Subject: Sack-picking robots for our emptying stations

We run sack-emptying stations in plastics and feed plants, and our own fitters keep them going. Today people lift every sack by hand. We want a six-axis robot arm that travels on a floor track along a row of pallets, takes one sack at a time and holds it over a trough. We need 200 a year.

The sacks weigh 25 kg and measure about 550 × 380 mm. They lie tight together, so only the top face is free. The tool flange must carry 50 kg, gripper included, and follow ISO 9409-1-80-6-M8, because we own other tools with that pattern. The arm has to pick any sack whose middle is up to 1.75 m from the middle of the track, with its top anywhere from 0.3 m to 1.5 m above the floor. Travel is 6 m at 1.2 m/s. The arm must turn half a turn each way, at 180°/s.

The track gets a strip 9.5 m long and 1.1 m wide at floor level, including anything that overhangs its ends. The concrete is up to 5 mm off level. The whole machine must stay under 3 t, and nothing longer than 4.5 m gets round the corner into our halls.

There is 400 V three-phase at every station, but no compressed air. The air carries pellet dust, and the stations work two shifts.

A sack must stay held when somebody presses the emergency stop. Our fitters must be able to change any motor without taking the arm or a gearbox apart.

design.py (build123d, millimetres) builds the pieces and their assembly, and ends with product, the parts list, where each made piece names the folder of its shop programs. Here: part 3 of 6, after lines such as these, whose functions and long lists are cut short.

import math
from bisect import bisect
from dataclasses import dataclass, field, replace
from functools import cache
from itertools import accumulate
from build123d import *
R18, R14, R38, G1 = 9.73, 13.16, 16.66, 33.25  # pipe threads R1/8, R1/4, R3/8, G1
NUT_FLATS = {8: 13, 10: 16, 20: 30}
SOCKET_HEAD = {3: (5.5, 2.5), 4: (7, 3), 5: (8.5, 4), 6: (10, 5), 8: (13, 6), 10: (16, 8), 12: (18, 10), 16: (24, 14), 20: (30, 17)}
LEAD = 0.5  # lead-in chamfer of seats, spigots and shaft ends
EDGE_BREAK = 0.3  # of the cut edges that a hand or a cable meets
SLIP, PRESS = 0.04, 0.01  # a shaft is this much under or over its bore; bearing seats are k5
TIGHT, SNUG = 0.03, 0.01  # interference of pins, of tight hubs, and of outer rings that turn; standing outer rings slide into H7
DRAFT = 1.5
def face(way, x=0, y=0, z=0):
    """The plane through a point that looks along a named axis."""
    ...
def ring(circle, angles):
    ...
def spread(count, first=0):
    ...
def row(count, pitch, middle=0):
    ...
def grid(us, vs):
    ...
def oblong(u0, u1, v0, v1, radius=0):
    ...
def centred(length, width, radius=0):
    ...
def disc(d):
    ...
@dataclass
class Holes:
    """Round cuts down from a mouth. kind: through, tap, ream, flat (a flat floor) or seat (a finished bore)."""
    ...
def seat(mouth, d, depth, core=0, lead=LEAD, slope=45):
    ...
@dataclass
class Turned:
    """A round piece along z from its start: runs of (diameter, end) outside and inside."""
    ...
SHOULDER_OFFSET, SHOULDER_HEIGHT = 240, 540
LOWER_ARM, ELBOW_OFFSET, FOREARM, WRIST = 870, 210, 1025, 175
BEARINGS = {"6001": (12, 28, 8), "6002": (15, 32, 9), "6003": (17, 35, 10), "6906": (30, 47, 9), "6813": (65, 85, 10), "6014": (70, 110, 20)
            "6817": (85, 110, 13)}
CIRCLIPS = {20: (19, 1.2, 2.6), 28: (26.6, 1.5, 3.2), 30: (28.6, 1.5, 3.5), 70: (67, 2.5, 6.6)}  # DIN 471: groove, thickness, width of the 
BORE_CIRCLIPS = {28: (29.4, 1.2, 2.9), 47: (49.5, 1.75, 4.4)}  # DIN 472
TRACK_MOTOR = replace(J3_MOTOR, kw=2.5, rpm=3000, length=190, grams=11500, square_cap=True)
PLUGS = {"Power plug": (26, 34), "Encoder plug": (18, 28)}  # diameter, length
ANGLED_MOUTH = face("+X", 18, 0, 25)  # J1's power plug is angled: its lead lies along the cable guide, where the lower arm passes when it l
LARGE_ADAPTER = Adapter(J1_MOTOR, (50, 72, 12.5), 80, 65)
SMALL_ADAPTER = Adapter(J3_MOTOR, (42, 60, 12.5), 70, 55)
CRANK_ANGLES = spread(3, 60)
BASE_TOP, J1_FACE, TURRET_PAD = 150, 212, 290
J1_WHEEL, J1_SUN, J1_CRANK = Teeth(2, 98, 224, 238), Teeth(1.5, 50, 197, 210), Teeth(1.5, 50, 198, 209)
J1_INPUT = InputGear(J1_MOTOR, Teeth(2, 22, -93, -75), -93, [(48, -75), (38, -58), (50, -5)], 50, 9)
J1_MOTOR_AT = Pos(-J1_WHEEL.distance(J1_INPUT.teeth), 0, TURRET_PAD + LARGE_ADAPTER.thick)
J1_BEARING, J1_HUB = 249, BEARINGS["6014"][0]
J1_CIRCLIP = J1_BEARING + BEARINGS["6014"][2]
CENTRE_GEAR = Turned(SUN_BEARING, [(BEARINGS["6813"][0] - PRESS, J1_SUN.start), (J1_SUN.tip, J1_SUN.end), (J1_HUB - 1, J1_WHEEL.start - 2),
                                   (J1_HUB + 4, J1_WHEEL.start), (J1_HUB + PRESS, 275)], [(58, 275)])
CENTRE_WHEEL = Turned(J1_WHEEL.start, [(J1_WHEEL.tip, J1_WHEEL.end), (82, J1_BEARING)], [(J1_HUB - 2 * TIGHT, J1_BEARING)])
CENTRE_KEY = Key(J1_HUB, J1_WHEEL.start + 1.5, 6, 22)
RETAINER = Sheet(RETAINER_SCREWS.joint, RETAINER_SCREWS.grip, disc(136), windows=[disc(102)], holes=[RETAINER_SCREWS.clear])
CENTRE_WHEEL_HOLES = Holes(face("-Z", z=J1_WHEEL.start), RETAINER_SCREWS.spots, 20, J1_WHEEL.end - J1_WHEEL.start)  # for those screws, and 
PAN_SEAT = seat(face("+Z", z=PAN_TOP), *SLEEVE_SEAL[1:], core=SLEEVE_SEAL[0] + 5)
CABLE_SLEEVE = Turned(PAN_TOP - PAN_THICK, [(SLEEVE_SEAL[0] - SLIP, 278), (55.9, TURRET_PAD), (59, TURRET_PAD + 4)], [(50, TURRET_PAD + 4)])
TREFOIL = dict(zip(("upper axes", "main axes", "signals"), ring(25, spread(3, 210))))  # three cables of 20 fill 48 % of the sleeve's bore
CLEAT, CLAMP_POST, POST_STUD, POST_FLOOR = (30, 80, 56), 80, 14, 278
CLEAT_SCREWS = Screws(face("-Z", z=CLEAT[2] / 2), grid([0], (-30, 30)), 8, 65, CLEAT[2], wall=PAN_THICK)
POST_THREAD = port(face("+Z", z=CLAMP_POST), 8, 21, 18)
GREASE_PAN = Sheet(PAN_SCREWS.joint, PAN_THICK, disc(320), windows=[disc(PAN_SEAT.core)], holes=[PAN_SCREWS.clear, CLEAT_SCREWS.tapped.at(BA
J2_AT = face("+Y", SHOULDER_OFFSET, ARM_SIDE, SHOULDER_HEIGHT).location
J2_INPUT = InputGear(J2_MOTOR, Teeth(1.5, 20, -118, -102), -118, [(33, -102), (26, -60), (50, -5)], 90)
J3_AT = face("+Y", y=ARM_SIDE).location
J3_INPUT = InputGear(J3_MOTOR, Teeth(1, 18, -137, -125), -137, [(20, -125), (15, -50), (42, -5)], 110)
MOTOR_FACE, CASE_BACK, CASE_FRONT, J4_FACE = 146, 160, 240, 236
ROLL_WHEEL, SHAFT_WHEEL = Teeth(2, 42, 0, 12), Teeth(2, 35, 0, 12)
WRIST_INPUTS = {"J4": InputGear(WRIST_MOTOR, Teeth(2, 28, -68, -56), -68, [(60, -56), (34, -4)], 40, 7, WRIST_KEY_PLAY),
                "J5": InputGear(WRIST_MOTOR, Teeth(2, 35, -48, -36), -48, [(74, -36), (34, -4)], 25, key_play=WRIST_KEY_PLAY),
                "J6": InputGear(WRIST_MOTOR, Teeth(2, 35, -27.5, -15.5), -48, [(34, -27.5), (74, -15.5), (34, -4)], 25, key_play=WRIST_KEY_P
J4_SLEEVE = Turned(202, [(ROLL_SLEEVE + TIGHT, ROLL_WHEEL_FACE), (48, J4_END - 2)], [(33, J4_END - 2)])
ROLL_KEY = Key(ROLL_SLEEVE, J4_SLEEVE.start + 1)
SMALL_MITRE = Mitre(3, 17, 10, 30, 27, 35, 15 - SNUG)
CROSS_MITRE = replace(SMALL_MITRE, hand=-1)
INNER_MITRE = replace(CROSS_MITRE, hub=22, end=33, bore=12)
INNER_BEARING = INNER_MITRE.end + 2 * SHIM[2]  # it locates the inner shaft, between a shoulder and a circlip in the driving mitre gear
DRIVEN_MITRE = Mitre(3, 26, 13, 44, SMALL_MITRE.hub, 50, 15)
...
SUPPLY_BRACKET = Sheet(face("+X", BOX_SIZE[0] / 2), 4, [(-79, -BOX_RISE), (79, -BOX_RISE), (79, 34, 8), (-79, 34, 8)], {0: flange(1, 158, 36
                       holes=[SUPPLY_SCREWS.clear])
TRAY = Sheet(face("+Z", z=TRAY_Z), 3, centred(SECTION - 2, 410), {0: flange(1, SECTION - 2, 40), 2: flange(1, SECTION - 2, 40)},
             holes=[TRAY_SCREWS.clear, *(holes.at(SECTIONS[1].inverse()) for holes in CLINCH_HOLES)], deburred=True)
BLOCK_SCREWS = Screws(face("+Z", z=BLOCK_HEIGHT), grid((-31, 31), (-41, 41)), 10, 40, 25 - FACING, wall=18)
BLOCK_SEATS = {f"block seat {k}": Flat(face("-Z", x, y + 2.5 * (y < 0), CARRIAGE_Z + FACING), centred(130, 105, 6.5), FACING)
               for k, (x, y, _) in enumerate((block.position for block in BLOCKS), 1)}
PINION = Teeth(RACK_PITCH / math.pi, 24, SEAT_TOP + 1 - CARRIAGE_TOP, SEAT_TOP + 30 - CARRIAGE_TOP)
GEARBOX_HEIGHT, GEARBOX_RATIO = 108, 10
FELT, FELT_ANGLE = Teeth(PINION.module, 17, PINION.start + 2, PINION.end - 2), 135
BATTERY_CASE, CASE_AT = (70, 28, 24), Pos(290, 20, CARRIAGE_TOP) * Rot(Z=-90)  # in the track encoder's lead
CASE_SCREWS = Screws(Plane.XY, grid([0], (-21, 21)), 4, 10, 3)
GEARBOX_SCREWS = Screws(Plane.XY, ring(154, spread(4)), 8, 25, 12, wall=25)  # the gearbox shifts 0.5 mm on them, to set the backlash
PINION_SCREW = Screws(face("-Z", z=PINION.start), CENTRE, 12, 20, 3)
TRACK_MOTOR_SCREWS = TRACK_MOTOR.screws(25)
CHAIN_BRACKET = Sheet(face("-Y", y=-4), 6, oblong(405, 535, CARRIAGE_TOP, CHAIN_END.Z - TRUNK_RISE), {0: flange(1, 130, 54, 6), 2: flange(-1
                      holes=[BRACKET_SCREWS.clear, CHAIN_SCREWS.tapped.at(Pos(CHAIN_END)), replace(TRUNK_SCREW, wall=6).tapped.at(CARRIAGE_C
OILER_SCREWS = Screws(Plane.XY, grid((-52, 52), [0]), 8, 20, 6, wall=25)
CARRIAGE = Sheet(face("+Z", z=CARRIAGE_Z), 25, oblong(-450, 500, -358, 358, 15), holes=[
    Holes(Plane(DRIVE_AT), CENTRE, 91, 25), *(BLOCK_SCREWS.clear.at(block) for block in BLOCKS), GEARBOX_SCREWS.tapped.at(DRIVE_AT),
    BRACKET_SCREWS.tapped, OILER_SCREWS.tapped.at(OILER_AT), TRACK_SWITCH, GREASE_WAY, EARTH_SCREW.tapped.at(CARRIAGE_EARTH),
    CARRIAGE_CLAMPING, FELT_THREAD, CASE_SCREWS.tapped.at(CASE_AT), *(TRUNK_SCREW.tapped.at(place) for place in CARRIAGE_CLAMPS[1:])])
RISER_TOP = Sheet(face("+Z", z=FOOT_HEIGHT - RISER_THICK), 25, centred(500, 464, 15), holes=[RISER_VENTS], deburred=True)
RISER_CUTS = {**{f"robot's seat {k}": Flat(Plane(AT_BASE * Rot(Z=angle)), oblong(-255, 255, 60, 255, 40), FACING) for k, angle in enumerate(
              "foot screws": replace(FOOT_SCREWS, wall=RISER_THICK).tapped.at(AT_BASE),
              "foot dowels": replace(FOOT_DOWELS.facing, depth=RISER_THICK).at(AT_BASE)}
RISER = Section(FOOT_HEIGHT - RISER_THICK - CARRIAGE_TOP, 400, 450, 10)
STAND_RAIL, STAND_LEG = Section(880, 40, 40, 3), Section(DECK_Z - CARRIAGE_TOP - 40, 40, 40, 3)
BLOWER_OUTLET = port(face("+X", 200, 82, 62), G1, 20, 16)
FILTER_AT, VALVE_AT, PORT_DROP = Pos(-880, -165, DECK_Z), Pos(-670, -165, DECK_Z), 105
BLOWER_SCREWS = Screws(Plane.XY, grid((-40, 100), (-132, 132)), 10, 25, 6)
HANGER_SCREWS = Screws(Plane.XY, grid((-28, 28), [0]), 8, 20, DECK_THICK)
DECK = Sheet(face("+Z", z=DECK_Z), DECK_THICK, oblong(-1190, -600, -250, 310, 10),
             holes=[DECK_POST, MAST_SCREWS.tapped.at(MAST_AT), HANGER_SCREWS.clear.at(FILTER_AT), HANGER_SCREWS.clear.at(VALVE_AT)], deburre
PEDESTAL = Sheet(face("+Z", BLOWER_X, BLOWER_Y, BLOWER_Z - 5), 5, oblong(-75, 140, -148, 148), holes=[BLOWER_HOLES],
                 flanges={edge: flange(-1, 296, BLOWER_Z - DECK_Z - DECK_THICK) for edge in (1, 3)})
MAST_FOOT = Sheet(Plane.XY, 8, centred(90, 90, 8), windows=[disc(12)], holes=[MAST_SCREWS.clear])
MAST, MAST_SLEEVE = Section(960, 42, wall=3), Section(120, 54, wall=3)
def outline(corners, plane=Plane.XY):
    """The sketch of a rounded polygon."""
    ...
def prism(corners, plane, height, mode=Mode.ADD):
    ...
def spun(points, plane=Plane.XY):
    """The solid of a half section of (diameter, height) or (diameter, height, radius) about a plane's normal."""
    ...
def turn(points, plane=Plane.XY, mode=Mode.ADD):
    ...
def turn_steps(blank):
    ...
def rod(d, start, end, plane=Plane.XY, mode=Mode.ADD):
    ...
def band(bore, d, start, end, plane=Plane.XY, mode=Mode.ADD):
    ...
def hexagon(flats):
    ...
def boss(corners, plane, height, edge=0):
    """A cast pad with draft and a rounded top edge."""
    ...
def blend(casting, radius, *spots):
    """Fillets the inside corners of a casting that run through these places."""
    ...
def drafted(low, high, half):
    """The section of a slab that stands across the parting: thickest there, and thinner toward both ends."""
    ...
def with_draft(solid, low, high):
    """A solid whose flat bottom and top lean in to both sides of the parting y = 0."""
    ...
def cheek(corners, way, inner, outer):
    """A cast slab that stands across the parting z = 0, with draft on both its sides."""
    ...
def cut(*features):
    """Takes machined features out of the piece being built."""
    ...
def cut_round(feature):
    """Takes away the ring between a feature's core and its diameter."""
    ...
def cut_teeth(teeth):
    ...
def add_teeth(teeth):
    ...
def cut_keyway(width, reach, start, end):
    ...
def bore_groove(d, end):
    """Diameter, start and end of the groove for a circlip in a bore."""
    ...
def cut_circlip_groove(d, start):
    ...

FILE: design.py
def loft_section(x, y0, y1, z0, z1, fullness, mid, slope):
    """A full, rounded outline across x, widest at mid; both halves lean in from there by the draft."""
    y, half, edges = (y0 + y1) / 2, (y1 - y0) / 2, []
    for high, power in zip((z1 - mid, z0 - mid), fullness):
        lean = min(slope * abs(high), 0.6 * half)
        turns = [k * math.pi / 400 for k in range(401)]
        rise = [abs(math.sin(t)) ** (2 / power) if 0 < k < 400 else 0 for k, t in enumerate(turns)]
        fine = [Vector(x, y + (half - lean * r) * math.copysign(abs(math.cos(t)) ** (2 / power), math.cos(t)), mid + high * r)
                for t, r in zip(turns, rise)]
        run = [0, *accumulate((b - a).length for a, b in zip(fine, fine[1:]))]
        spots = [(bisect(run, s := run[-1] * k / 12) - 1, s) for k in range(1, 12)]
        points = [fine[0], *(fine[i] + (fine[i + 1] - fine[i]) * ((s - run[i]) / (run[i + 1] - run[i])) for i, s in spots), fine[-1]]
        ways = [Vector(0, -lean, way * high).normalized() * (run[-1] / 12) for way in (1, -1)]
        edges.append(Edge.make_spline(points, ways, parameters=list(range(13)), scale=False))
    return Wire(edges)


def even_rows(rows):
    """Rows at even steps, on curves that pass through the given ones and never overshoot them."""
    flat = [(*r[:5], *(r[5] if isinstance(r[5], tuple) else (r[5], r[5])), r[6]) for r in rows]
    steps = [math.hypot(b[0] - a[0], max(abs(v - u) for u, v in zip(a[1:5], b[1:5]))) for a, b in zip(flat, flat[1:])]
    rates = [[(v - u) / h for u, v in zip(a, b)] for a, b, h in zip(flat, flat[1:], steps)]
    slopes = [rates[0], *([2 * p * q / (p + q) if p * q > 0 else 0 for p, q in zip(a, b)] for a, b in zip(rates, rates[1:])), rates[-1]]
    out, count = [], 18
    for i in range(count):
        s, k = i * sum(steps) / (count - 1), 0
        while k < len(steps) - 1 and s > steps[k]:
            s, k = s - steps[k], k + 1
        t, h = s / steps[k], steps[k]
        r = [(1 + 2 * t) * (1 - t) ** 2 * a + t * (1 - t) ** 2 * h * p + t * t * (3 - 2 * t) * b + t * t * (t - 1) * h * q
             for a, b, p, q in zip(flat[k], flat[k + 1], slopes[k], slopes[k + 1])]
        out.append((*r[:5], (r[5], r[6]), r[7]))
    return out


def lofted(rows, plane=UPRIGHT):
    """A smooth solid through rows, with draft to both sides of its parting."""
    return Solid.make_loft([plane * loft_section(*r, math.tan(math.radians(2 * DRAFT))) for r in even_rows(rows)])


def is_square(edge, sides):
    """Whether two of the sides meet in this edge at a right angle."""
    normals = [side.normal_at(edge @ 0.5) for side in sides if edge in side.edges()]
    return abs(normals[0].dot(normals[-1])) < 0.01


def folded(sheet):
    """A piece of plate with its flanges, windows and holes."""
    setback = sheet.radius + sheet.t
    with BuildPart() as piece:
        prism(sheet.web, sheet.plane, sheet.t)
        for k, (way, points) in sheet.flanges.items():
            start, along, out, length = sheet.edge(k)
            corner = start + Vector(0, 0, 0 if way > 0 else sheet.t)
            wall = Plane(sheet.plane.location * Plane(corner, along, out * way).location)
            across = Plane(sheet.plane.location * Plane(corner, -out, along * way).location)
            prism([(0, setback), *points, (length, setback)], wall, -way * sheet.t)
            prism([(0, setback), (0, 0, setback), (setback, 0), (setback, sheet.t), (sheet.t, sheet.t, sheet.radius), (sheet.t, setback)],
                  across, way * length)
        for window in sheet.windows:
            prism(window, sheet.plane, sheet.t, Mode.SUBTRACT)
        if sheet.deburred:
            chamfer([edge for edge in piece.edges() if abs(edge.length - sheet.t) > 0.01 and is_square(edge, piece.faces())], EDGE_BREAK)
        cut(*sheet.holes)
    return piece.part


def sawn(section):
    """A length of bar or tube with its holes."""
    end, wall = face("+X", -section.length / 2), section.wall
    with BuildPart() as piece:
        if section.height:
            prism(centred(section.width, section.height, 2 * wall), end, section.length)
            if wall:
                prism(centred(section.width - 2 * wall, section.height - 2 * wall, wall), end, section.length, Mode.SUBTRACT)
        else:
            band(section.width - 2 * wall, section.width, 0, section.length, end)
        cut(*section.holes)
    return piece.part


def turned(blank, *features):
    with BuildPart() as piece:
        turn_steps(blank)
        cut(*features)
    return piece.part


def milled(blank, cuts):
    with BuildPart() as piece:
        add(blank)
        cut(*cuts.values())
    return piece.part


def machined(casting, rooms, cuts):
    """A casting less its cored rooms and what is machined away."""
    with BuildPart() as piece:
        add(casting)
        add(rooms, mode=Mode.SUBTRACT)
        cut(*cuts.values())
    return piece.part


# ================================================================ castings: the outside with its stock, the cored rooms, the piece


def base_casting():
    floor = face("+Z", z=-3)
    with BuildPart() as casting:
        boss(FOOT, floor, FOOT_THICK + 3, 5)
        turn(BASE_BODY)
        boss(BASE_NOSE, floor, BASE_NOSE_HEIGHT + 3, 8)
        boss(BASE_BOX, floor, BASE_BOX_HEIGHT + 3, 5)
        boss(oblong(-220, -150, -104, 104, 8), floor, 138, 5)
        blend(casting, 10, (18, 203, FOOT_THICK), (18, -203, FOOT_THICK))
        boss(SWITCH_BOSS, floor, J1_SWITCH.mouth.origin.Z + 3, 5)
    return casting.part


def base_rooms():
    with BuildPart() as rooms:
        turn(BASE_ROOM)
        prism(oblong(-13, 13, -11, 12, 5), BASE_PORTS["J1 grease inlet"].mouth, -50, Mode.SUBTRACT)
        prism(DOG_RIB, face("+Z", z=-4), BASE_TOP, Mode.SUBTRACT)
        prism(centred(DOG_SLOT, 116, 6), face("+Z", J1_STOP_RADIUS, 0, -4), 124)
        prism(oblong(-13, 13, 170, 217, 6), face("+Z", z=-4), 120)
        prism(oblong(-82, 82, 30, 165, 6), face("+X", PANEL_X - 9), 130)
        prism(oblong(-70, 70, 34, 110, 12), face("+X", -215), 60)
        for x, y in BASE_CLAMPING.spots:
            turn([(0, -4), (36, -4), (34, 8, 3), (0, 8)], face("+Z", x, y))
    return rooms.part


def make_base():
    return machined(base_casting(), base_rooms(), BASE_CUTS)


def turret_casting():
    across = Plane((-240, 0, 0), (0, 0, 1), (1, 0, 0))
    with BuildPart() as casting:
        prism(TURRET_PLATE, face("+Z", z=230), 70)
        prism(drafted(*TURRET_PLATE_Z, 210), across, 420, Mode.INTERSECT)
        add(with_draft(spun(TURRET_SKIRT), 202.2, 300))
        for way, side in (("-Y", 1), ("+Y", -1)):
            boss(oblong(-216, 44, *sorted((side * 262, side * (TURRET_PAD + 6))), 6), face(way), 98)
        boss(oblong(-140, 60, 262, GUIDE_FLOOR + 7, 6), face("-Y"), 196)
        add(with_draft(lofted(TURRET_ROWS), 225, 700))
        turn(SHOULDER_BOSS, Plane(J2_AT))
        boss(centred(188, 188, 16), Plane(J2_AT).offset(140), 58)
        blend(casting, 5, (-55, 178, 243), (-86, 98, 283), (87, 48, 285))
        for u, v in STOP_LUGS:
            turn(STOP_LUG, face("-Y", SHOULDER_OFFSET + u, 0, SHOULDER_HEIGHT + v))
    return casting.part


def turret_rooms():
    under_motor = face("+Z", J1_MOTOR_AT.position.X)
    with BuildPart() as rooms:
        turn(TURRET_GROOVE)
        rod(80, 190, 270, under_motor, Mode.SUBTRACT)
        turn(TURRET_ROOM)
        rod(50, 222, 276, under_motor)
        turn(SHOULDER_ROOM, Plane(J2_AT))
        prism(TURRET_POCKET, face("-Y", y=60), 84)
    return rooms.part


def make_turret():
    return machined(turret_casting(), turret_rooms(), TURRET_CUTS)


def lower_arm_casting():
    shoulder, elbow = face("-Y"), face("-Y", z=LOWER_ARM)
    with BuildPart() as casting:
        add(lofted(ARM_ROWS))
        turn(LOWER_HUB, shoulder)
        turn(UPPER_HUB, elbow)
        turn(LOWER_DISH, shoulder, Mode.SUBTRACT)
        turn(UPPER_DISH, elbow, Mode.SUBTRACT)
        add(lofted(ARM_RIB_ROWS))
        turn([(0, 132), (LUG_D + 3, 132, 5), (LUG_D + 4, -ARM_PARTING), (LUG_D - 2, -LUG_SIDE, 10), (0, -LUG_SIDE)],
             face("-Y", LUG_CENTRE[0], 0, LUG_CENTRE[1]))
        for place in CLAMP_THREADS.places():
            turn([(0, -20), (42, -20), (38, 3), (0, 3)], Plane(place))
        blend(casting, 10, (63, -228, 549), *((CONDUIT_X - 20, -232, z) for _, z in CLAMP_THREADS.spots))
        turn(STOP_BOSS, J2_STOP.mouth)
        boss(RIB_NOSE, face("-Y", y=NOSE_SIDE + 28), 28, 6)
        for x, z, top in ARM_BOSSES:
            turn([(0, -ARM_PARTING), (ARM_BOSS_D + 6, -ARM_PARTING), (ARM_BOSS_D, -top, 4), (0, -top)], face("-Y", x, 0, z))
    return casting.part

def lower_arm_rooms():
    with BuildPart() as rooms:
        add(lofted(ARM_ROOM_ROWS))
        for x, z in CORE_HOLES:
            rod(CORE_HOLE, -ARM_INSIDE - 1, 160, face("-Y", x, 0, z))
        turn([(0, -ARM_INSIDE - 1), (CORE_HOLE, -ARM_INSIDE - 1), (CORE_HOLE, 232, 10), (0, 232)], face("-Y", LUG_CENTRE[0], 0, LUG_CENTRE[1]))
        prism(RIB_ROOM, face("+Z", z=LUG_CENTRE[1]), 160 - LUG_CENTRE[1])
        turn(STOP_PILLAR, J2_STOP.mouth, Mode.SUBTRACT)
    return rooms.part


def make_lower_arm():
    return machined(lower_arm_casting(), lower_arm_rooms(), ARM_CUTS)


def elbow_housing_casting():
    with BuildPart() as casting:
        prism(GEAR_CASE, face("+X", CASE_BACK - 10, 0, ELBOW_OFFSET), 100)
        prism(drafted(CASE_BACK - 6, CASE_FRONT + 6, 125), Plane.XY, 360, Mode.INTERSECT)
        for way in "-Y", "+Y":
            boss(centred(44, 30, 4), face(way, ELBOW_FOOT - 18, 0, ELBOW_OFFSET + 123), 60)
        add(with_draft(lofted(ELBOW_ROWS), -150, 111.5))
        turn(ELBOW_BOSS, Plane(J3_AT))
        boss(centred(136, 136, 14), Plane(J3_AT).offset(145), 33)
        turn([(0, -112), (55, -112), (48, 3), (0, 3)], J3_STOP.mouth)
        blend(casting, 10, (92, -59, -73), (201, 45, 108), (200, -70, 76))
    return casting.part


def elbow_housing_rooms():
    with BuildPart() as rooms:
        turn(ELBOW_ROOM, Plane(J3_AT))
        prism(GEAR_ROOM, face("+X", CASE_BACK - 7, 0, ELBOW_OFFSET), GEAR_ROOM_END - CASE_BACK + 7)
        prism(ELBOW_POCKET, face("-Y", y=48), 96)
    return rooms.part


def make_elbow_housing():
    return machined(elbow_housing_casting(), elbow_housing_rooms(), ELBOW_CUTS | {"front face": replace(ELBOW_CUTS["front face"], depth=24)})


def forearm_casting():
    with BuildPart() as casting:
        turn(FOREARM_BODY, face("+X"))
        for d, start, end in FOREARM_FLANGES:
            add(cheek(disc(d), "+X", start, end))
        turn([(0, -20), (27, -20), *PORT_BOSS[2:]], FOREARM_PORTS["J4 grease outlet"].mouth)
    return casting.part


def forearm_rooms():
    return spun(FOREARM_ROOM, face("+X"))


def make_forearm():
    with BuildPart() as forearm:
        add(machined(forearm_casting(), forearm_rooms(), FOREARM_CUTS))
        cut(FOREARM_WEEP, *FOREARM_PORTS.values())
        rod(*bore_groove(47, OUTER_BEARINGS[0]), face("-X", APEX), Mode.SUBTRACT)
        for feature in FOREARM_SHOULDER, *FOREARM_BACK_FACES.values():
            cut_round(feature)
        chamfer(forearm.faces().sort_by(Axis.X)[-1].outer_wire().edges(), LEAD)
    return forearm.part


def wrist_fork_casting():
    with BuildPart() as casting:
        turn(FORK_BODY, face("+X"))
        add(cheek(disc(BARREL), "+X", FORK_BACK - 4, -105), mode=Mode.INTERSECT)
        for arm in FAR_ARM, NEAR_ARM:
            add(cheek(FORK_OUTLINE, arm.way, FORK_INSIDE, arm.rim + 8))
            prism(centred(500, 200), arm.plane(arm.rim + 3), 10, Mode.SUBTRACT)  # this face lies against a core
        turn(PORT_BOSS, FORK_PORTS["wrist grease drain"].mouth)
    return casting.part


def wrist_fork_rooms():
    with BuildPart() as rooms:
        rod(86, FORK_BACK - 7, APEX_X - 1, face("+X"))
        rod(MITRE_ROOMS[1], APEX_X - 50, APEX_X - 1, face("+X"))
        prism(oblong(APEX_X - 22, APEX_X, -50, 50), NEAR_ARM.plane(SMALL_MITRE.back + 1.5), 20, Mode.SUBTRACT)
        rod(MITRE_ROOMS[1] + 1, -SMALL_MITRE.back - 1.5, DRIVEN_MITRE.back + 4, FAR_ARM.plane(0, APEX_X))
        prism(oblong(APEX_X + 34, APEX_X + 44, -16, 16, 4), FAR_ARM.plane(40), 12)
        prism(oblong(APEX_X + 34, -78, -24, 24, 8), FAR_ARM.plane(51), 20)
        for arm, bore in (FAR_ARM, 106), (NEAR_ARM, 90):
            rod(CORED_SEAT, 0, arm.rim, arm.plane(0, APEX_X))
            rod(bore, 0, arm.rim, arm.plane(0))
            prism(oblong(APEX_X, 0, -16, 16), arm.plane(arm.floor + 3), 22)
            for x, d in CORED_GEAR_ROOMS:
                rod(d, arm.floor + 3, arm.rim + 8, arm.plane(0, x))
    return rooms.part


def make_wrist_fork():
    return machined(wrist_fork_casting(), wrist_fork_rooms(), FORK_CUTS)


def bend_housing_casting():
    with BuildPart() as casting:
        turn(BEND_NOSE, face("+X"))
        add(cheek(disc(BARREL), "+X", 50, 134), mode=Mode.INTERSECT)
        add(cheek(BEND_OUTLINE, "-Y", -BEND_SIDE - 4, BEND_SIDE + 4))
    return casting.part


def bend_housing_rooms():
    with BuildPart() as rooms:
        turn(BEND_GEAR_ROOM, face("-Y"))
        rod(MITRE_ROOMS[0] + 0.5, 10, SMALL_MITRE.back + 2, face("+X"))
        rod(CORED_SEAT, 0, 70, face("+X"))
        turn(BEND_REDUCER_ROOM, face("+X"))
    return rooms.part


def make_bend_housing():
    return machined(bend_housing_casting(), bend_housing_rooms(), BEND_CUTS)


# ================================================================ gears and shafts


def input_gear(gear):
    with BuildPart() as piece:
        turn_steps(gear.blank)
        cut_teeth(gear.teeth)
        cut_keyway(*gear.keyway)
        rod(*gear.relief, mode=Mode.SUBTRACT)
    return piece.part


def wheel_blank(teeth, key):
    return Turned(teeth.start, [(teeth.tip, teeth.end)], [(key.shaft - SNUG, teeth.end)])


def keyed_wheel(teeth, blank, key, *holes):
    with BuildPart() as piece:
        turn_steps(blank)
        cut_teeth(teeth)
        cut_keyway(*key.way(blank.start, blank.end))
        cut(*holes)
    return piece.part


def mitre_gear(gear, key, grooves=()):
    sections = [Wire([*arcs, Edge.make_line(arcs[-1] @ 1, arcs[0] @ 0)])
                for arcs in map(gear.gap, row(5, gear.width / 4 + 1, gear.cone - gear.width / 2))]
    with BuildPart() as piece:
        turn(gear.blank + gear.bores.line(-1)[::-1])
        with PolarLocations(0, gear.count, 180 / gear.count):
            add(Solid.make_loft(sections), mode=Mode.SUBTRACT)
        for groove in grooves:
            rod(*groove, mode=Mode.SUBTRACT)
        cut_keyway(*key.way(grooves[-1][2] if grooves else gear.front, gear.end))
    return piece.part


def make_j1_input_gear():
    return input_gear(J1_INPUT)


def make_j2_input_gear():
    return input_gear(J2_INPUT)


def make_j3_input_gear():
    return input_gear(J3_INPUT)


def make_j4_input_gear():
    return input_gear(WRIST_INPUTS["J4"])


def make_j5_input_gear():
    return input_gear(WRIST_INPUTS["J5"])


def make_j6_input_gear():
    return input_gear(WRIST_INPUTS["J6"])


def make_centre_gear():
    with BuildPart() as gear:
        turn_steps(CENTRE_GEAR)
        cut_teeth(J1_SUN)
        cut(CENTRE_KEY.seat)
        cut_circlip_groove(J1_HUB, J1_CIRCLIP)
    return gear.part


def make_centre_wheel():
    return keyed_wheel(J1_WHEEL, CENTRE_WHEEL, CENTRE_KEY, CENTRE_WHEEL_HOLES)


def make_roll_wheel():
    return keyed_wheel(ROLL_WHEEL, wheel_blank(ROLL_WHEEL, ROLL_KEY), ROLL_KEY)


def make_outer_shaft_wheel():
    return keyed_wheel(SHAFT_WHEEL, wheel_blank(SHAFT_WHEEL, OUTER_KEYS[1]), OUTER_KEYS[1])


def make_inner_shaft_wheel():
    return keyed_wheel(SHAFT_WHEEL, wheel_blank(SHAFT_WHEEL, INNER_KEYS[1]), INNER_KEYS[1])


def make_fork_wheel():
    return keyed_wheel(FORK_WHEEL, FORK_WHEEL_BLANK, NEAR_ARM.wheel_key, FORK_WHEEL_HOLES)


def make_idler():
    with BuildPart() as idler:
        turn_steps(IDLER)
        cut_teeth(FORK_PINION)
    return idler.part


def make_idler_pin():
    return turned(IDLER_PIN)


def make_small_mitre_gear():
    return mitre_gear(SMALL_MITRE, NEAR_ARM.key)


def make_cross_mitre_gear():
    return mitre_gear(CROSS_MITRE, NEAR_ARM.key)


def make_inner_mitre_gear():
    return mitre_gear(INNER_MITRE, INNER_KEYS[0])


def make_driving_mitre_gear():
    return mitre_gear(DRIVING_MITRE, OUTER_KEYS[0], [bore_groove(28, INNER_BEARING), DRIVING_RELIEF])


def make_driven_mitre_gear():
    return mitre_gear(DRIVEN_MITRE, FAR_ARM.key)


def pinion_shaft(arm, *threads):
    with BuildPart() as shaft:
        turn_steps(arm.shaft)
        cut_teeth(arm.teeth)
        cut(arm.key.seat, *threads)
    return shaft.part


def make_j5_pinion_shaft():
    return pinion_shaft(FAR_ARM, DRIVEN_MITRE.end_screw.tapped)


def make_j6_pinion_shaft():
    return pinion_shaft(NEAR_ARM)


def make_outer_shaft():
    with BuildPart() as shaft:
        turn_steps(OUTER_SHAFT)
        cut(*(key.seat for key in OUTER_KEYS))
        cut_circlip_groove(28, OUTER_CIRCLIP)
        cut_circlip_groove(30, REAR_CIRCLIP)
    return shaft.part


def make_inner_shaft():
    return turned(INNER_SHAFT, *INNER_THREADS, *(key.seat for key in INNER_KEYS))


def make_bevel_shaft():
    with BuildPart() as shaft:
        turn_steps(BEVEL_SHAFT)
        cut(NEAR_ARM.key.seat, NEAR_ARM.wheel_key.seat)
        cut_circlip_groove(WHEEL_BORE, NEAR_ARM.circlip)
    return shaft.part


def make_j6_input_shaft():
    return turned(J6_INPUT_SHAFT, NEAR_ARM.key.seat, SLEEVE_KEY.seat)


# ================================================================ turned and milled pieces


def cartridge(arm):
    with BuildPart() as piece:
        turn_steps(arm.cartridge)
        prism(CARTRIDGE_FLANGE, Plane.XY, arm.floor, Mode.INTERSECT)
        cut(arm.cartridge_screws.sinks, arm.cartridge_screws.clear, grease_ways(arm.cartridge))
    return piece.part


def make_long_cartridge():
    return cartridge(FAR_ARM)


def make_short_cartridge():
    return cartridge(NEAR_ARM)


def motor_adapter(adapter):
    with BuildPart() as plate:
        turn_steps(adapter.blank)
        prism(adapter.corners, Plane.XY, adapter.blank.start, Mode.INTERSECT)
        cut(adapter.motor_screws.clear, adapter.screws.sinks, adapter.screws.clear)
    return plate.part


def make_large_adapter():
    return motor_adapter(LARGE_ADAPTER)


def make_small_adapter():
    return motor_adapter(SMALL_ADAPTER)


def make_motor_plate():
    with BuildPart() as plate:
        prism(MOTOR_PLATE, face("-X", CASE_BACK), CASE_BACK - MOTOR_FACE)
        cut(*MOTOR_PLATE_CUTS.values())
    return plate.part


def make_wrist_cover():
    with BuildPart() as cover:
        prism(FORK_OUTLINE, Plane.XY, COVER_THICK)
        d, top, bevel = COVER_BOSS
        turn([(0, 0), (d, 0), (d, top - bevel), (d - 2 * bevel, top), (0, top)])
        cut(replace(FAR_ARM.cover_screws, joint=Plane.XY).clear, COVER_POCKET)
    return cover.part


def make_trunnion():
    return turned(TRUNNION, TRUNNION_SCREWS.sinks, TRUNNION_SCREWS.clear, grease_ways(TRUNNION))


def make_cable_sleeve():
    return turned(CABLE_SLEEVE)


def make_tool_flange():
    return turned(TOOL_FLANGE, *FLANGE_CUTS.values())


def make_head_adapter():
    return turned(HEAD_ADAPTER, *HEAD_ADAPTER_CUTS.values())


def make_head_post():
    return turned(POST, *POST_THREADS)


def make_suction_head():
    with BuildPart() as head:
        prism(HEAD, face("+Z", z=HEAD_TOP), HEAD_BOTTOM - HEAD_TOP)
        chamfer(head.edges().group_by(Axis.Z)[-1], EDGE_BREAK)
        prism(HEAD_MOUTH, face("+Z", z=HEAD_BOTTOM), RIM_HEIGHT)
        cut(*HEAD_CUTS.values())
        chamfer([edge for land in head.faces().group_by(Axis.Z)[0] for edge in land.outer_wire().edges()], EDGE_BREAK)
        chamfer(head.edges().group_by(Axis.Z)[-1], EDGE_BREAK)
    return head.part


def make_encoder_board():
    with BuildPart() as board:
        prism(centred(*BOARD_SIZE), Plane.XY, BOARD_THICK)
        cut(replace(BOARD_SCREWS.clear, d=3.2))
    return board.part


# ================================================================ plate and sections


def make_head_plate():
    return folded(HEAD_PLATE)


def make_suction_lip():
    return folded(LIP)


def make_transport_pad():
    return folded(TRANSPORT_PAD)


def make_cable_guide():
    return folded(CABLE_GUIDE)


def make_conduit_strip():
    return folded(CONDUIT_STRIP)


def make_hub_cover():
    return folded(HUB_COVER)


def make_motor_guard():
    return folded(MOTOR_GUARD)


def make_connector_panel():
    return folded(PANEL)


def make_side_cover():
    return folded(SIDE_COVER)


def make_splice_plate():
    return folded(SPLICE_PLATE)


def make_end_plate():
    return folded(END_PLATE)


def make_bed_foot():
    return folded(BED_FOOT)


def make_foot_gusset():
    return folded(FOOT_GUSSET)


def make_cover_strap():
    return folded(COVER_STRAP)


def make_stop_dog():
    return folded(DOG)


def make_bearing_retainer():
    return folded(RETAINER)


def make_grease_pan():
    return milled(folded(GREASE_PAN), {"seal seat": PAN_SEAT})


def make_mesh_shim():
    return folded(MESH_SHIM)


def make_floor_plate():
    return folded(FLOOR_PLATE)


def make_chain_tray():
    return folded(TRAY)


def make_chain_bracket():
    return folded(CHAIN_BRACKET)


def make_carriage_plate():
    return milled(folded(CARRIAGE), BLOCK_SEATS)


def make_riser_top():
    with BuildPart() as top:
        add(milled(folded(RISER_TOP), RISER_CUTS))
        chamfer(top.faces().filter_by(Plane.XY).group_by(Axis.Z)[-2].face().outer_wire().edges(), EDGE_BREAK)
    return top.part


def make_blower_deck():
    return folded(DECK)


def make_blower_pedestal():
    return folded(PEDESTAL)


def make_mast_foot():
    return folded(MAST_FOOT)


def make_supply_bracket():
    return folded(SUPPLY_BRACKET)


def make_nut_plate():
    return folded(NUT_PLATE)


def make_switch_cam():
    return folded(SWITCH_CAM)


def make_panel_gasket():
    return folded(PANEL_GASKET)


def make_bed_beam():
    return sawn(BEAM)


def make_rail_seat():
    return milled(sawn(RAIL_SEAT), SEAT_LANES)


def make_supply_box():
    return milled(sawn(SUPPLY_BOX), BOX_CUTS)


def make_stop_block():
    return sawn(STOP_BLOCK)


def make_cross_member():
    return sawn(CROSS_MEMBER)


def make_riser():
    return sawn(RISER)


def make_stand_rail():
    return sawn(STAND_RAIL)


def make_stand_leg():
    return sawn(STAND_LEG)


def make_mast():
    return sawn(MAST)

def make_mast_sleeve():
    return sawn(MAST_SLEEVE)


# ================================================================ bought pieces


@cache
def cap_screw(size, length):
    head, socket = SOCKET_HEAD[size]
    tip = min(0.6, 0.12 * size)
    with BuildPart() as screw:
        turn([(0, -length), (size - 2 * tip, -length), (size, tip - length), (size, 0), (head, 0), (head, 0.9 * size), (head - 0.2 * size, size), (0, size)])
        prism(hexagon(socket), face("+Z", z=0.45 * size), size, Mode.SUBTRACT)
    return screw.part


def bearing_ring(code, part):
    """The inner ring, the outer ring or the cage, which is drawn as one ring with its balls and seals."""
    bore, outside, width = BEARINGS[code]

    def race(side, gap=0):
        rim, floor = ((bore + outside) / 2 + side * (share * (outside - bore) + gap) for share in (0.18, 0.3))
        return [(rim, 0), (rim, 0.3 * width), (floor, 0.5 * width), (rim, 0.7 * width), (rim, width)]

    with BuildPart() as piece:
        turn({"inner": race(-1, 0.04) + [(bore, width), (bore, 0)], "cage": race(1) + race(-1)[::-1],
              "outer": race(1, 0.04) + [(outside, width), (outside, 0)]}[part])
    return piece.part


def plain_ring(bore, outside, width):
    with BuildPart() as piece:
        band(bore, outside, 0, width)
    return piece.part


def circlip(d):
    groove, thick, back = CIRCLIPS[d]
    with BuildPart() as clip:
        band(groove, groove + 1.5 * back, 0, thick)  # at its mean width
        prism(oblong(-d, 0, -1, 1), Plane.XY, thick, Mode.SUBTRACT)
    return clip.part


def bore_circlip(d):
    """It lies under z = 0."""
    groove, thick, back = BORE_CIRCLIPS[d]
    with BuildPart() as clip:
        band(groove - 1.5 * back, groove, -thick, 0)  # at its mean width
        prism(oblong(-d, 0, -d / 6, d / 6), Plane.XY, -thick, Mode.SUBTRACT)
    return clip.part


def parallel_key(key):
    with BuildPart() as piece:
        prism(key.corners, Plane.XY, key.width)
    return piece.part


def lip_seal(bore, outside, width):
    """Open to the grease at z = 0. The lip is drawn free, up to 1.2 under its shaft."""
    k = min(1, width / 10, (outside - bore) / 18)
    with BuildPart() as seal:
        turn([(outside, 0), (outside, width), (bore + 2 * k, width), (bore - 1.2 * k, 4 * k), (bore - 1.2 * k, 2 * k), (bore + 5 * k, 2 * k),
              (bore + 6 * k, width - 3 * k), (outside - 5 * k, width - 3 * k), (outside - 5 * k, 0)])
    return seal.part


def o_ring(bore, cord):
    with BuildPart() as piece:
        Torus((bore + cord) / 2, cord / 2)
    return piece.part


def grease_plug(d):
    with BuildPart() as plug:
        turn_steps(Turned(-9, [(d, 0)]))
        prism(hexagon(round(d / 2)), Plane.XY, -5, Mode.SUBTRACT)
    return plug.part


def studded_stop(d, length, size, stud):
    with BuildPart() as stop:
        turn([(0, -stud), (size, -stud), (size, 0), (d, 0), (d, length, 5), (0, length)])
    return stop.part


def motor_section(motor):
    """Square, with the corners cut back for the screws."""
    side, corner = motor.flange / 2 - 2, (motor.circle / 2 - motor.screw - 1) * math.sqrt(2)
    quarter = [Vector(side, corner - side), Vector(corner - side, side)]
    return [(*tuple(point.rotate(Axis.Z, angle))[:2], 6) for angle in spread(4) for point in quarter]


def motor_stator(motor):
    with BuildPart() as stator:
        prism(centred(motor.flange, motor.flange, 10), Plane.XY, motor.thick)
        prism(motor_section(motor), Plane.XY, motor.breaks[0])
        turn_steps(Turned(-3, [(motor.spigot - SLIP, 1)]))
        rod(motor.shaft + 0.1, -3, motor.length, mode=Mode.SUBTRACT)
        rod(motor.flange / 2 + 1, 20, motor.breaks[0] - 10, mode=Mode.SUBTRACT)
        rod(motor.shaft + 16, motor.bearings[0], motor.bearings[1] + 7, mode=Mode.SUBTRACT)
        cut(motor.screws(0).clear)
    return stator.part


def motor_rotor(motor):
    stator, brake = motor.breaks
    width, height = motor.key
    with BuildPart() as rotor:
        turn_steps(Turned(-motor.reach, [(motor.shaft - SLIP / 2, 20.1), (motor.flange / 2, stator - 10.1), (motor.shaft - SLIP / 2, stator + 4),
                                         (0.6 * motor.flange, stator + 9), (12, brake + 6), (40, brake + 8)]))
        prism(centred(width - SLIP, motor.reach - 12, width / 2 - SLIP), face("+X", z=-motor.reach / 2), motor.shaft / 2 + height)
        cut(motor.shaft_thread)
    return rotor.part


def motor_bearing(motor):
    return plain_ring(motor.shaft + 0.02, motor.shaft + 16 - SLIP, 7)


def add_socket(mouth, d):
    rod(d, -14, 0, mouth)
    rod(d - 6, -8, 0, mouth, Mode.SUBTRACT)


def motor_brake(motor):
    start, end = motor.breaks
    with BuildPart() as brake:
        prism(motor_section(motor), face("+Z", z=start), end - start)
        chamfer(brake.edges().group_by(Axis.Z)[0] + brake.edges().group_by(Axis.Z)[-1], 1.5)
        add_socket(motor.sockets[0], PLUGS["Power plug"][0])
        rod(0.6 * motor.flange + 2, start, start + 9.3, mode=Mode.SUBTRACT)
        rod(14, start, end, mode=Mode.SUBTRACT)
    return brake.part


def motor_encoder(motor):
    start = motor.breaks[1]
    with BuildPart() as encoder:
        prism(motor_section(motor) if motor.square_cap else disc(0.8 * motor.flange), face("+Z", z=start), motor.length - start)
        fillet(encoder.edges().group_by(Axis.Z)[-1], 4)
        rod(44, start, start + 12, mode=Mode.SUBTRACT)
        add_socket(motor.sockets[1], PLUGS["Encoder plug"][0])
    return encoder.part


def motor_plug(d, length):
    with BuildPart() as plug:
        turn_steps(Turned(-7, [(d - 6, 0), (d, length / 2), (d - 4, length)]))
    return plug.part


def make_angled_plug():
    d, length = PLUGS["Power plug"]
    with BuildPart() as plug:
        turn_steps(Turned(-7, [(d - 6, 0), (d, length / 2), (d - 4, length + 1)]))
        rod(d - 8, -ANGLED_MOUTH.origin.X, 0, ANGLED_MOUTH)
    return plug.part


def main_bearing(reducer, gap, mode):
    """The races by which the case holds the carrier, drawn as one rib."""
    d, start, end, _ = reducer.carrier
    band(d - 1, d + 4 + 2 * gap, (start + end) / 2 - 8 - gap, (start + end) / 2 + 8 + gap, mode=mode)


def cycloid_discs(reducer, gap, mode):
    if reducer.discs:
        bore, start, end = reducer.discs
        band(bore - 2 * gap, reducer.carrier[0] + 6, start - gap, end + gap, mode=mode)


def reducer_case(reducer):
    with BuildPart() as case:
        turn_steps(Turned(reducer.case_start, reducer.case, [(reducer.carrier[0] + 0.2, reducer.case[-1][1])]))
        main_bearing(reducer, 0.1, Mode.SUBTRACT)
        cycloid_discs(reducer, 0, Mode.ADD)
        if reducer.o_ring:
            bore, cord, z = reducer.o_ring
            band(bore, bore + 3 * cord, z - 0.65 * cord, z + 0.65 * cord, mode=Mode.SUBTRACT)
        cut(*reducer.case_holes)
    return case.part


def reducer_carrier(reducer):
    d, start, end, bore = reducer.carrier
    with BuildPart() as carrier:
        turn_steps(Turned(start, [(d, end)], [(bore, end)]))
        main_bearing(reducer, 0, Mode.ADD)
        cycloid_discs(reducer, 0.1, Mode.SUBTRACT)
        for u, v in ring(reducer.crank_circle, CRANK_ANGLES) if reducer.crank else []:
            rod(20 * reducer.crank.module + 0.1, start, end, face("+Z", u, v), Mode.SUBTRACT)
            rod(22 * reducer.crank.module + 0.1, start + 27.95, start + 44.05, face("+Z", u, v), Mode.SUBTRACT)
            rod(reducer.crank.tip + 4, reducer.crank.start - 1, end + 9, face("+Z", u, v), Mode.SUBTRACT)
        cut(*reducer.carrier_holes)
    return carrier.part


def reducer_crank(reducer):
    """A crankshaft with the collar between its bearings, its spur gear and its circlip."""
    teeth = reducer.crank
    with BuildPart() as crank:
        add_teeth(teeth)
        band(26 * teeth.module, 0.7 * teeth.tip, teeth.end - 2, teeth.end, mode=Mode.SUBTRACT)
        rod(20 * teeth.module, reducer.carrier[1] + 10, teeth.end + 1)
        rod(22 * teeth.module, reducer.carrier[1] + 28, reducer.carrier[1] + 44)
        rod(15 * teeth.module, teeth.end, teeth.end + 2.5)
    return crank.part


def make_j4_reducer_input():
    return turned(J4_SLEEVE, ROLL_KEY.seat)


def make_j5_reducer_input():
    with BuildPart() as shaft:
        turn_steps(J5_INPUT_SHAFT)
        cut(FAR_ARM.wheel_key.seat)
        cut_circlip_groove(WHEEL_BORE, FAR_ARM.circlip)
    return shaft.part


def make_j6_reducer_input():
    with BuildPart() as sleeve:
        turn_steps(J6_INPUT_SLEEVE)
        cut_keyway(*SLEEVE_KEY.way(J6_INPUT_SLEEVE.start, J6_INPUT_SHAFT.end))
    return sleeve.part


@cache
def hose_clamp(*bores):
    """A holder on an M8 stud, whose cap is drawn down by two screws. A bore of the conduit's size grips it; the hose slides in a wider one.
    Both halves and the screws are drawn as one"""
    rings = list(zip(bores, [(0, CLAMP_RISE), TWIN_OFFSET]))
    with BuildPart() as clamp:
        prism(centred(50, CLAMP_WIDTH, 3), Plane.XY, 14)
        prism(centred(68, CLAMP_WIDTH - 10, 3), face("+Z", z=CLAMP_RISE - 5), 10)
        rod(8, -CLAMP_STUD, 0)
        for _, (x, z) in rings:
            rod(HOSE + 10, -CLAMP_WIDTH / 2, CLAMP_WIDTH / 2, face("+Y", x, 0, z))
        for bore, (x, z) in rings:
            rod(bore, -CLAMP_WIDTH / 2, CLAMP_WIDTH / 2, face("+Y", x, 0, z), Mode.SUBTRACT)
        prism(centred(70, CLAMP_WIDTH), face("+Z", z=CLAMP_RISE - 0.5), 1, Mode.SUBTRACT)
        for x in row(2, 60):
            turn([(0, -5), (4, -5), (4, 5), (7, 5), (7, 9), (0, 9)], face("+Z", x, 0, CLAMP_RISE))
    return clamp.part


def make_cable_star():
    with BuildPart() as star:
        turn_steps(Turned(-CLAMP_WIDTH / 2 - 3, [(HOSE + 6, -CLAMP_WIDTH / 2), (HOSE, CLAMP_WIDTH / 2)]))
        cut(*(Holes(face("+Z", z=CLAMP_WIDTH / 2), [spot], d, CLAMP_WIDTH + 3) for spot, d in STAR.values()))
    return star.part


def make_harness_cleat():
    """Both halves, drawn as one block"""
    with BuildPart() as cleat:
        prism(centred(*CLEAT[:2], 3), CLEAT_SCREWS.joint, CLEAT[2])
        cut(Holes(face("+X", CLEAT[0] / 2), list(TREFOIL.values()), 20, CLEAT[0]), CLEAT_SCREWS.clear)
    return cleat.part


def make_clamp_post():
    with BuildPart() as post:
        prism(hexagon(NUT_FLATS[10]), Plane.XY, CLAMP_POST)
        rod(8, -POST_STUD, 0)
        cut(POST_THREAD)
    return post.part


def make_hose_tie():
    with BuildPart() as tie:
        prism(centred(2 * HOSE + 3, HOSE + 2, HOSE / 2 + 1), face("+Z", z=-4.5), 9)
        prism(oblong(-HOSE - 8, -HOSE + 2, -5, 5, 1), face("+Z", z=-6), 12)
        prism(oblong(-HOSE - 65, -HOSE, -0.75, 0.75), face("+Z", z=-4.5), 9)
        prism(centred(2 * HOSE, HOSE - 1, HOSE / 2 - 0.5), face("+Z", z=-6), 12, Mode.SUBTRACT)  # drawn 0.5 into both hoses
    return tie.part


def make_hose_elbow():
    with BuildPart() as elbow:
        rod(G1, -14, 0)
        turn([(0, 0), (48, 0), (48, 54, 14), (0, 54)])
        rod(38, 0, 60, face("-X", z=27))
        rod(27, -14, 40, mode=Mode.SUBTRACT)
        rod(32, -8, 60, face("-X", z=27), Mode.SUBTRACT)
    return elbow.part


def make_hose_cuff():
    """The end of a hose, pushed over a spigot whose tip is the origin, with its worm-drive clip."""
    with BuildPart() as cuff:
        band(38, HOSE + 2, -24, 0)
        band(HOSE, HOSE + 4, -18, -6)
        prism(oblong(HOSE / 2, HOSE / 2 + 10, -11, 11, 3), face("+Z", z=-18), 12)
    return cuff.part


def make_trunk_clamp():
    """Both halves, drawn as one block"""
    with BuildPart() as clamp:
        prism(oblong(-15, 15, -50, 54, 3), Plane.XY, TRUNK_SCREW.grip)
        for y, d in TRUNKS.values():
            rod(d, -15, 15, face("+X", 0, y, TRUNK_RISE), Mode.SUBTRACT)
        cut(TRUNK_SCREW.clear)
    return clamp.part


def make_earth_lug():
    with BuildPart() as lug:
        band(8.4, 16, 0, EARTH_SCREW.grip)
        prism(oblong(6.8, 9, -2, 2), Plane.XY, 6)
        rod(7, 7.5, EARTH_REACH, face("+X", z=EARTH_RISE))
    return lug.part


def make_vacuum_switch():
    return turned(Turned(-8, [(R18, 0), (22, 34), (12, 44)]))


def make_proximity_switch():
    return turned(Turned(-12, [(12, 0), (19, 4), (12, 35)]))


def dowel(d, length):
    with BuildPart() as pin:
        rod(d, 0, length)
        chamfer(pin.edges().filter_by(GeomType.CIRCLE), d / 8)
    return pin.part


def diamond_pin(d, length, shank):
    """A dowel with a press-fit shank. Its head, ground g6 behind a neck, is relieved along x, so that it locates along y alone."""
    with BuildPart() as pin:
        add(dowel(d + TIGHT, length))
        band(d - 0.01, d + 1, shank, length, mode=Mode.SUBTRACT)
        band(d - 0.4, d + 1, shank - 0.5, shank + 0.5, mode=Mode.SUBTRACT)
        for x in (-d, d):
            prism([(x / 6, -d / 2), (x, -d / 2), (x, d / 2), (x / 6, d / 2), (0.4 * x, 0)], Plane.XY.offset(shank), length - shank, Mode.SUBTRACT)
    return pin.part


def spring_pin(d, length):
    """ISO 8752, as it sits in its hole."""
    with BuildPart() as pin:
        band(0.6 * d, d, 0, length)
        chamfer(pin.edges().filter_by(GeomType.CIRCLE).group_by(SortBy.RADIUS)[-1], d / 10)
        prism(oblong(0, d, -d / 20, d / 20), Plane.XY, length, Mode.SUBTRACT)
    return pin.part


def make_sack():
    with BuildPart() as sack:
        add(lofted(SACK_ROWS, Plane.XY))
        prism(centred(700, 500), face("-Z", z=-SACK_TOP), 20, Mode.SUBTRACT)
    return sack.part


def connector(socket):
    """Housing, insert and hood, with both levers shut."""
    end = socket.pitch / 2
    lever = [(end - 26, 9, 5), (end - 12, 9, 5), (end + LEVER_REACH, 16, 2), (end + LEVER_REACH, 23, 2), (end - 14, 36, 5), (end - 26, 36, 5)]
    with BuildPart() as piece:
        for side in -1, 1:
            prism([(side * u, *rest) for u, *rest in lever], face("+Y", y=-LEVER_WIDTH / 2), LEVER_WIDTH)
        prism(centred(socket.pitch + 2 * LEVER_REACH - 12, LEVER_WIDTH - 8), face("-Z"), 40, Mode.SUBTRACT)
        for x in row(2, socket.pitch - 38):
            rod(7, -LEVER_WIDTH / 2, LEVER_WIDTH / 2, face("+Y", x, 0, -16))
        prism(centred(socket.pitch + 10, 43, 3), face("-Z", z=-4), 4)
        prism(centred(socket.pitch - 10, 43, 5), face("-Z", z=-4), 54)
        fillet(piece.edges().group_by(Axis.Z)[0], 3)
        for mouth in [face("-Z", x, 0, -56) for x in socket.glands] or [face("+X", end - 6, 0, -41)]:
            rod(27 if socket.glands else 24, 0, 14, mouth)
        prism(centred(socket.pitch - 22, 30, 3), face("+Z", z=-4), 14)
        cut(socket.screws.clear)
    return piece.part


def gland(size):
    flats, cable = GLANDS[size]
    with BuildPart() as piece:
        turn([(0, -7), (size, -7), (size, 18), (flats - 1, 18), (flats - 1, 25, 4), (0, 25)])
        prism(hexagon(flats), Plane.XY, 4)
        prism(hexagon(flats), face("+Z", z=8), 10)
        rod(cable, -7, 25, mode=Mode.SUBTRACT)
    return piece.part


def make_battery_case():
    with BuildPart() as case:
        prism(centred(*BATTERY_CASE[:2], 4), Plane.XY, BATTERY_CASE[2])
        fillet(case.edges().group_by(Axis.Z)[-1], 2)
        prism(centred(16, 54, 4), Plane.XY, CASE_SCREWS.grip)
        cut(CASE_SCREWS.clear)
    return case.part


def make_battery_pack():
    with BuildPart() as pack:
        prism(centred(10, 70, 3), Plane.XY, 2)
        prism(centred(18, 54, 3), Plane.XY, 18)
        cut(BATTERY_SCREWS.clear)
    return pack.part


def make_board_spacer():
    with BuildPart() as spacer:
        prism(hexagon(5.5), Plane.XY, BOARD_RISE)
        rod(3, -4, 0)
        rod(3, 2, BOARD_RISE, mode=Mode.SUBTRACT)
    return spacer.part


def rail_section(gap=0):
    """A size 35 profile rail, ISO 12090."""
    side = [(17 + gap, 0), (17 + gap, 9 + gap), (12 + gap, 13 + gap), (12 + gap, 17 - gap), (17 + gap, 21 - gap), (17 + gap, RAIL_HEIGHT + gap)]
    return side + [(-u, v) for u, v in side[::-1]]


def rail(length):
    with BuildPart() as piece:
        prism(rail_section(), face("+X", -length / 2, -RAIL_Y, SEAT_TOP), length)
        cut(rail_screws(length).sinks, rail_screws(length).clear)
    return piece.part


def make_runner_block():
    with BuildPart() as block:
        prism(oblong(-34, 34, 7, 46, 3), face("+X", -56), 112)
        prism(centred(82, 100, 2), face("+Z", z=30), 18)
        prism(rail_section(0.05), face("+X", -56), 112, Mode.SUBTRACT)
        cut(BLOCK_SCREWS.tapped)
    return block.part


def make_rack():
    length, module, lean = RACK_LENGTH, PINION.module, math.tan(math.radians(20))
    tooth = [(side * (RACK_PITCH / 4 - 0.05 - height * lean), RACK_Y + height)
             for side, height in ((-1, -1.25 * module), (-1, module), (1, module), (1, -1.25 * module))]
    teeth = [(x + u, v) for x in row(round(length / RACK_PITCH), RACK_PITCH) for u, v in tooth]
    back = [(length / 2, teeth[0][1]), (length / 2, RACK_Y - RACK_WIDTH), (-length / 2, RACK_Y - RACK_WIDTH), (-length / 2, teeth[0][1])]
    with BuildPart() as rack:
        prism(teeth + back, face("+Z", z=SEAT_TOP), RAIL_HEIGHT)
        cut(rack_screws(length).sinks, rack_screws(length).clear)
    return rack.part


def make_rack_pinion():
    with BuildPart() as pinion:
        add_teeth(PINION)
        rod(32, PINION.start, PINION.end, mode=Mode.SUBTRACT)
        cut_keyway(10, 19.3, PINION.start, PINION.end)
    return pinion.part


def make_felt_pinion():
    with BuildPart() as pinion:
        add_teeth(FELT)
        rod(12.1, FELT.start, FELT.end, mode=Mode.SUBTRACT)
    return pinion.part


def make_gearbox_case():
    with BuildPart() as case:
        turn_steps(Turned(-20, [(90, 0), (172, 12), (105, 68)]))
        prism(centred(130, 130, 8), face("+Z", z=66), GEARBOX_HEIGHT - 66)
        rod(40.1, -20, GEARBOX_HEIGHT, mode=Mode.SUBTRACT)
        cut(seat(face("+Z", z=GEARBOX_HEIGHT), TRACK_MOTOR.spigot, 4), GEARBOX_SCREWS.clear, TRACK_MOTOR_SCREWS.tapped.at(Pos(Z=GEARBOX_HEIGHT)))
    return case.part


def make_gearbox_output():
    with BuildPart() as shaft:
        turn_steps(Turned(PINION.start, [(32 + TIGHT, PINION.end), (40, 50.9), (7.9, 60)]))
        prism(centred(10, 25, 5), face("+X", z=(PINION.start + PINION.end) / 2), 19)
        cut(PINION_SCREW.tapped)
    return shaft.part


def make_gearbox_input():
    with BuildPart() as sleeve:
        turn_steps(Turned(51 - GEARBOX_HEIGHT, [(40, -5)], [(8, -TRACK_MOTOR.reach), (TRACK_MOTOR.shaft, -5)]))
        cut_keyway(*J3_INPUT.keyway)
    return sleeve.part


def chain_cheeks(x, toward, pins):
    """One end of a chain link: the outer cheeks with their eyes, or the inner ones with their pins."""
    half, out = LINK_HEIGHT / 2, LINK_WIDTH / 2
    shape = [(x - toward * half, -half, half), (x + toward * 89, -half), (x + toward * 89, half), (x - toward * half, half, half)]
    for way in "+Y", "-Y":
        prism(shape, face(way).offset(out - (12 if pins else 5.8)), 5.8)
        prism(oblong(*sorted((x + toward * 40, x + toward * 85)), -half, half), face(way).offset(out - 12), 12)
        if pins:
            rod(19.8, out - 8, out, face(way, x))
        else:
            rod(20, out - 6, out, face(way, x), Mode.SUBTRACT)


def make_chain_link():
    with BuildPart() as link:
        chain_cheeks(0, 1, pins=False)
        chain_cheeks(LINK, -1, pins=True)
        for x, width in (LINK / 4 + 1, LINK_WIDTH - 2), (3 * LINK / 4 - 1, LINK_WIDTH - 14):
            for z in -LINK_HEIGHT / 2, LINK_HEIGHT / 2 - 5:
                prism(centred(18, width), face("+Z", x, 0, z), 5)
    return link.part


def chain_end(pins):
    with BuildPart() as end:
        chain_cheeks(0, -1, pins)
        prism(oblong(-89, -42, -LINK_WIDTH / 2, LINK_WIDTH / 2), face("+Z", z=-LINK_HEIGHT / 2 - 1), CHAIN_SCREWS.grip)
        cut(CHAIN_SCREWS.clear)
    return end.part


def make_levelling_stud():
    return turned(Turned(-STUD_LENGTH, [(20, 0)]))


def nut(size, height, collar=0):
    flats, edge = NUT_FLATS[size], size / 10
    with BuildPart() as piece:
        prism(hexagon(flats), Plane.XY, height)
        turn([(size, 0), (flats, 0), (1.17 * flats, edge), (1.17 * flats, height - edge), (flats, height), (size, height)], mode=Mode.INTERSECT)
        if collar:
            band(size, 0.85 * flats, height, height + collar)
    return piece.part


def make_clinch_nut():
    with BuildPart() as piece:
        turn([(6, -0.9), (8.7, -0.9), (8.7, 0), (11, 0), (11, 4), (6, 4)])
    return piece.part


def make_floor_anchor():
    """What stands over the floor; the rod in the concrete is left off"""
    with BuildPart() as anchor:
        turn_steps(Turned(-FLOOR_THICK, [(12, 0), (24, 2.5), (12, 18)]))
        prism(hexagon(18), face("+Z", z=2), 11)
    return anchor.part


def make_lubricator():
    with BuildPart() as pump:
        prism(centred(76, 76, 12), face("+Z", z=196), 128)
        fillet(pump.edges().group_by(Axis.Z)[-1], 6)
        prism(centred(64, 64, 6), face("+Z", z=150), 46)
        prism(centred(40, 40, 4), Plane.XY, 150)
        prism(centred(128, 50, 6), Plane.XY, OILER_SCREWS.grip)
        cut(OILER_SCREWS.clear)
    return pump.part


def make_blower():
    axis = face("+X", z=162)
    with BuildPart() as blower:
        turn([(0, -235), (150, -235), (190, -255, 14), (312, -255, 40), (312, -100, 40), (190, -100, 14), (130, -80), (130, -45), (166, -45),
              (166, -30), (138, -30), (138, 90), (160, 90), (160, 250, 22), (116, 250), (116, 246), (0, 246)], axis)
        band(300, 322, -186, -170, axis)
        for rib, start, length in (oblong(60, 78, -2, 2), -30, 120), (oblong(60, 138, -2.5, 2.5), -115, 24):
            extrude([outline(rib, Plane(axis.location * Rot(Z=angle)).offset(start)) for angle in spread(20, 9)], length, dir=axis.z_dir)
        prism(oblong(-20, 80, -48, 48, 8), face("+Z", z=225), 58)
        slots = [spot for spot in grid(row(9, 12), row(9, 12)) if math.hypot(*spot) < 51]
        extrude([outline(centred(9, 9), Plane(axis.location * Pos(*spot, 240))) for spot in slots], 6, dir=axis.z_dir, mode=Mode.SUBTRACT)
        for y in -82, 82:
            turn([(0, -130), (76, -130), (76, 200, 10), (0, 200)], face("+X", 0, y, 62))
            prism(oblong(-60, 120, y - 12, y + 12), Plane.XY, 30)
        band(30, 38, 200, 255, face("+X", 0, -82, 62))
        prism(oblong(-70, 130, -146, 146, 8), Plane.XY, BLOWER_SCREWS.grip)
        cut(BLOWER_SCREWS.clear, BLOWER_OUTLET)
    return blower.part


def make_air_filter():
    with BuildPart() as can:
        turn([(0, 0), (150, 0), (150, -140), (140, -140), (140, -280, 20), (0, -280)])
        rod(38, -105, 105, face("+X", z=-PORT_DROP))
        rod(32, -105, 105, face("+X", z=-PORT_DROP), Mode.SUBTRACT)
        rod(134, -270, -30, mode=Mode.SUBTRACT)
        cut(HANGER_SCREWS.tapped)
    return can.part
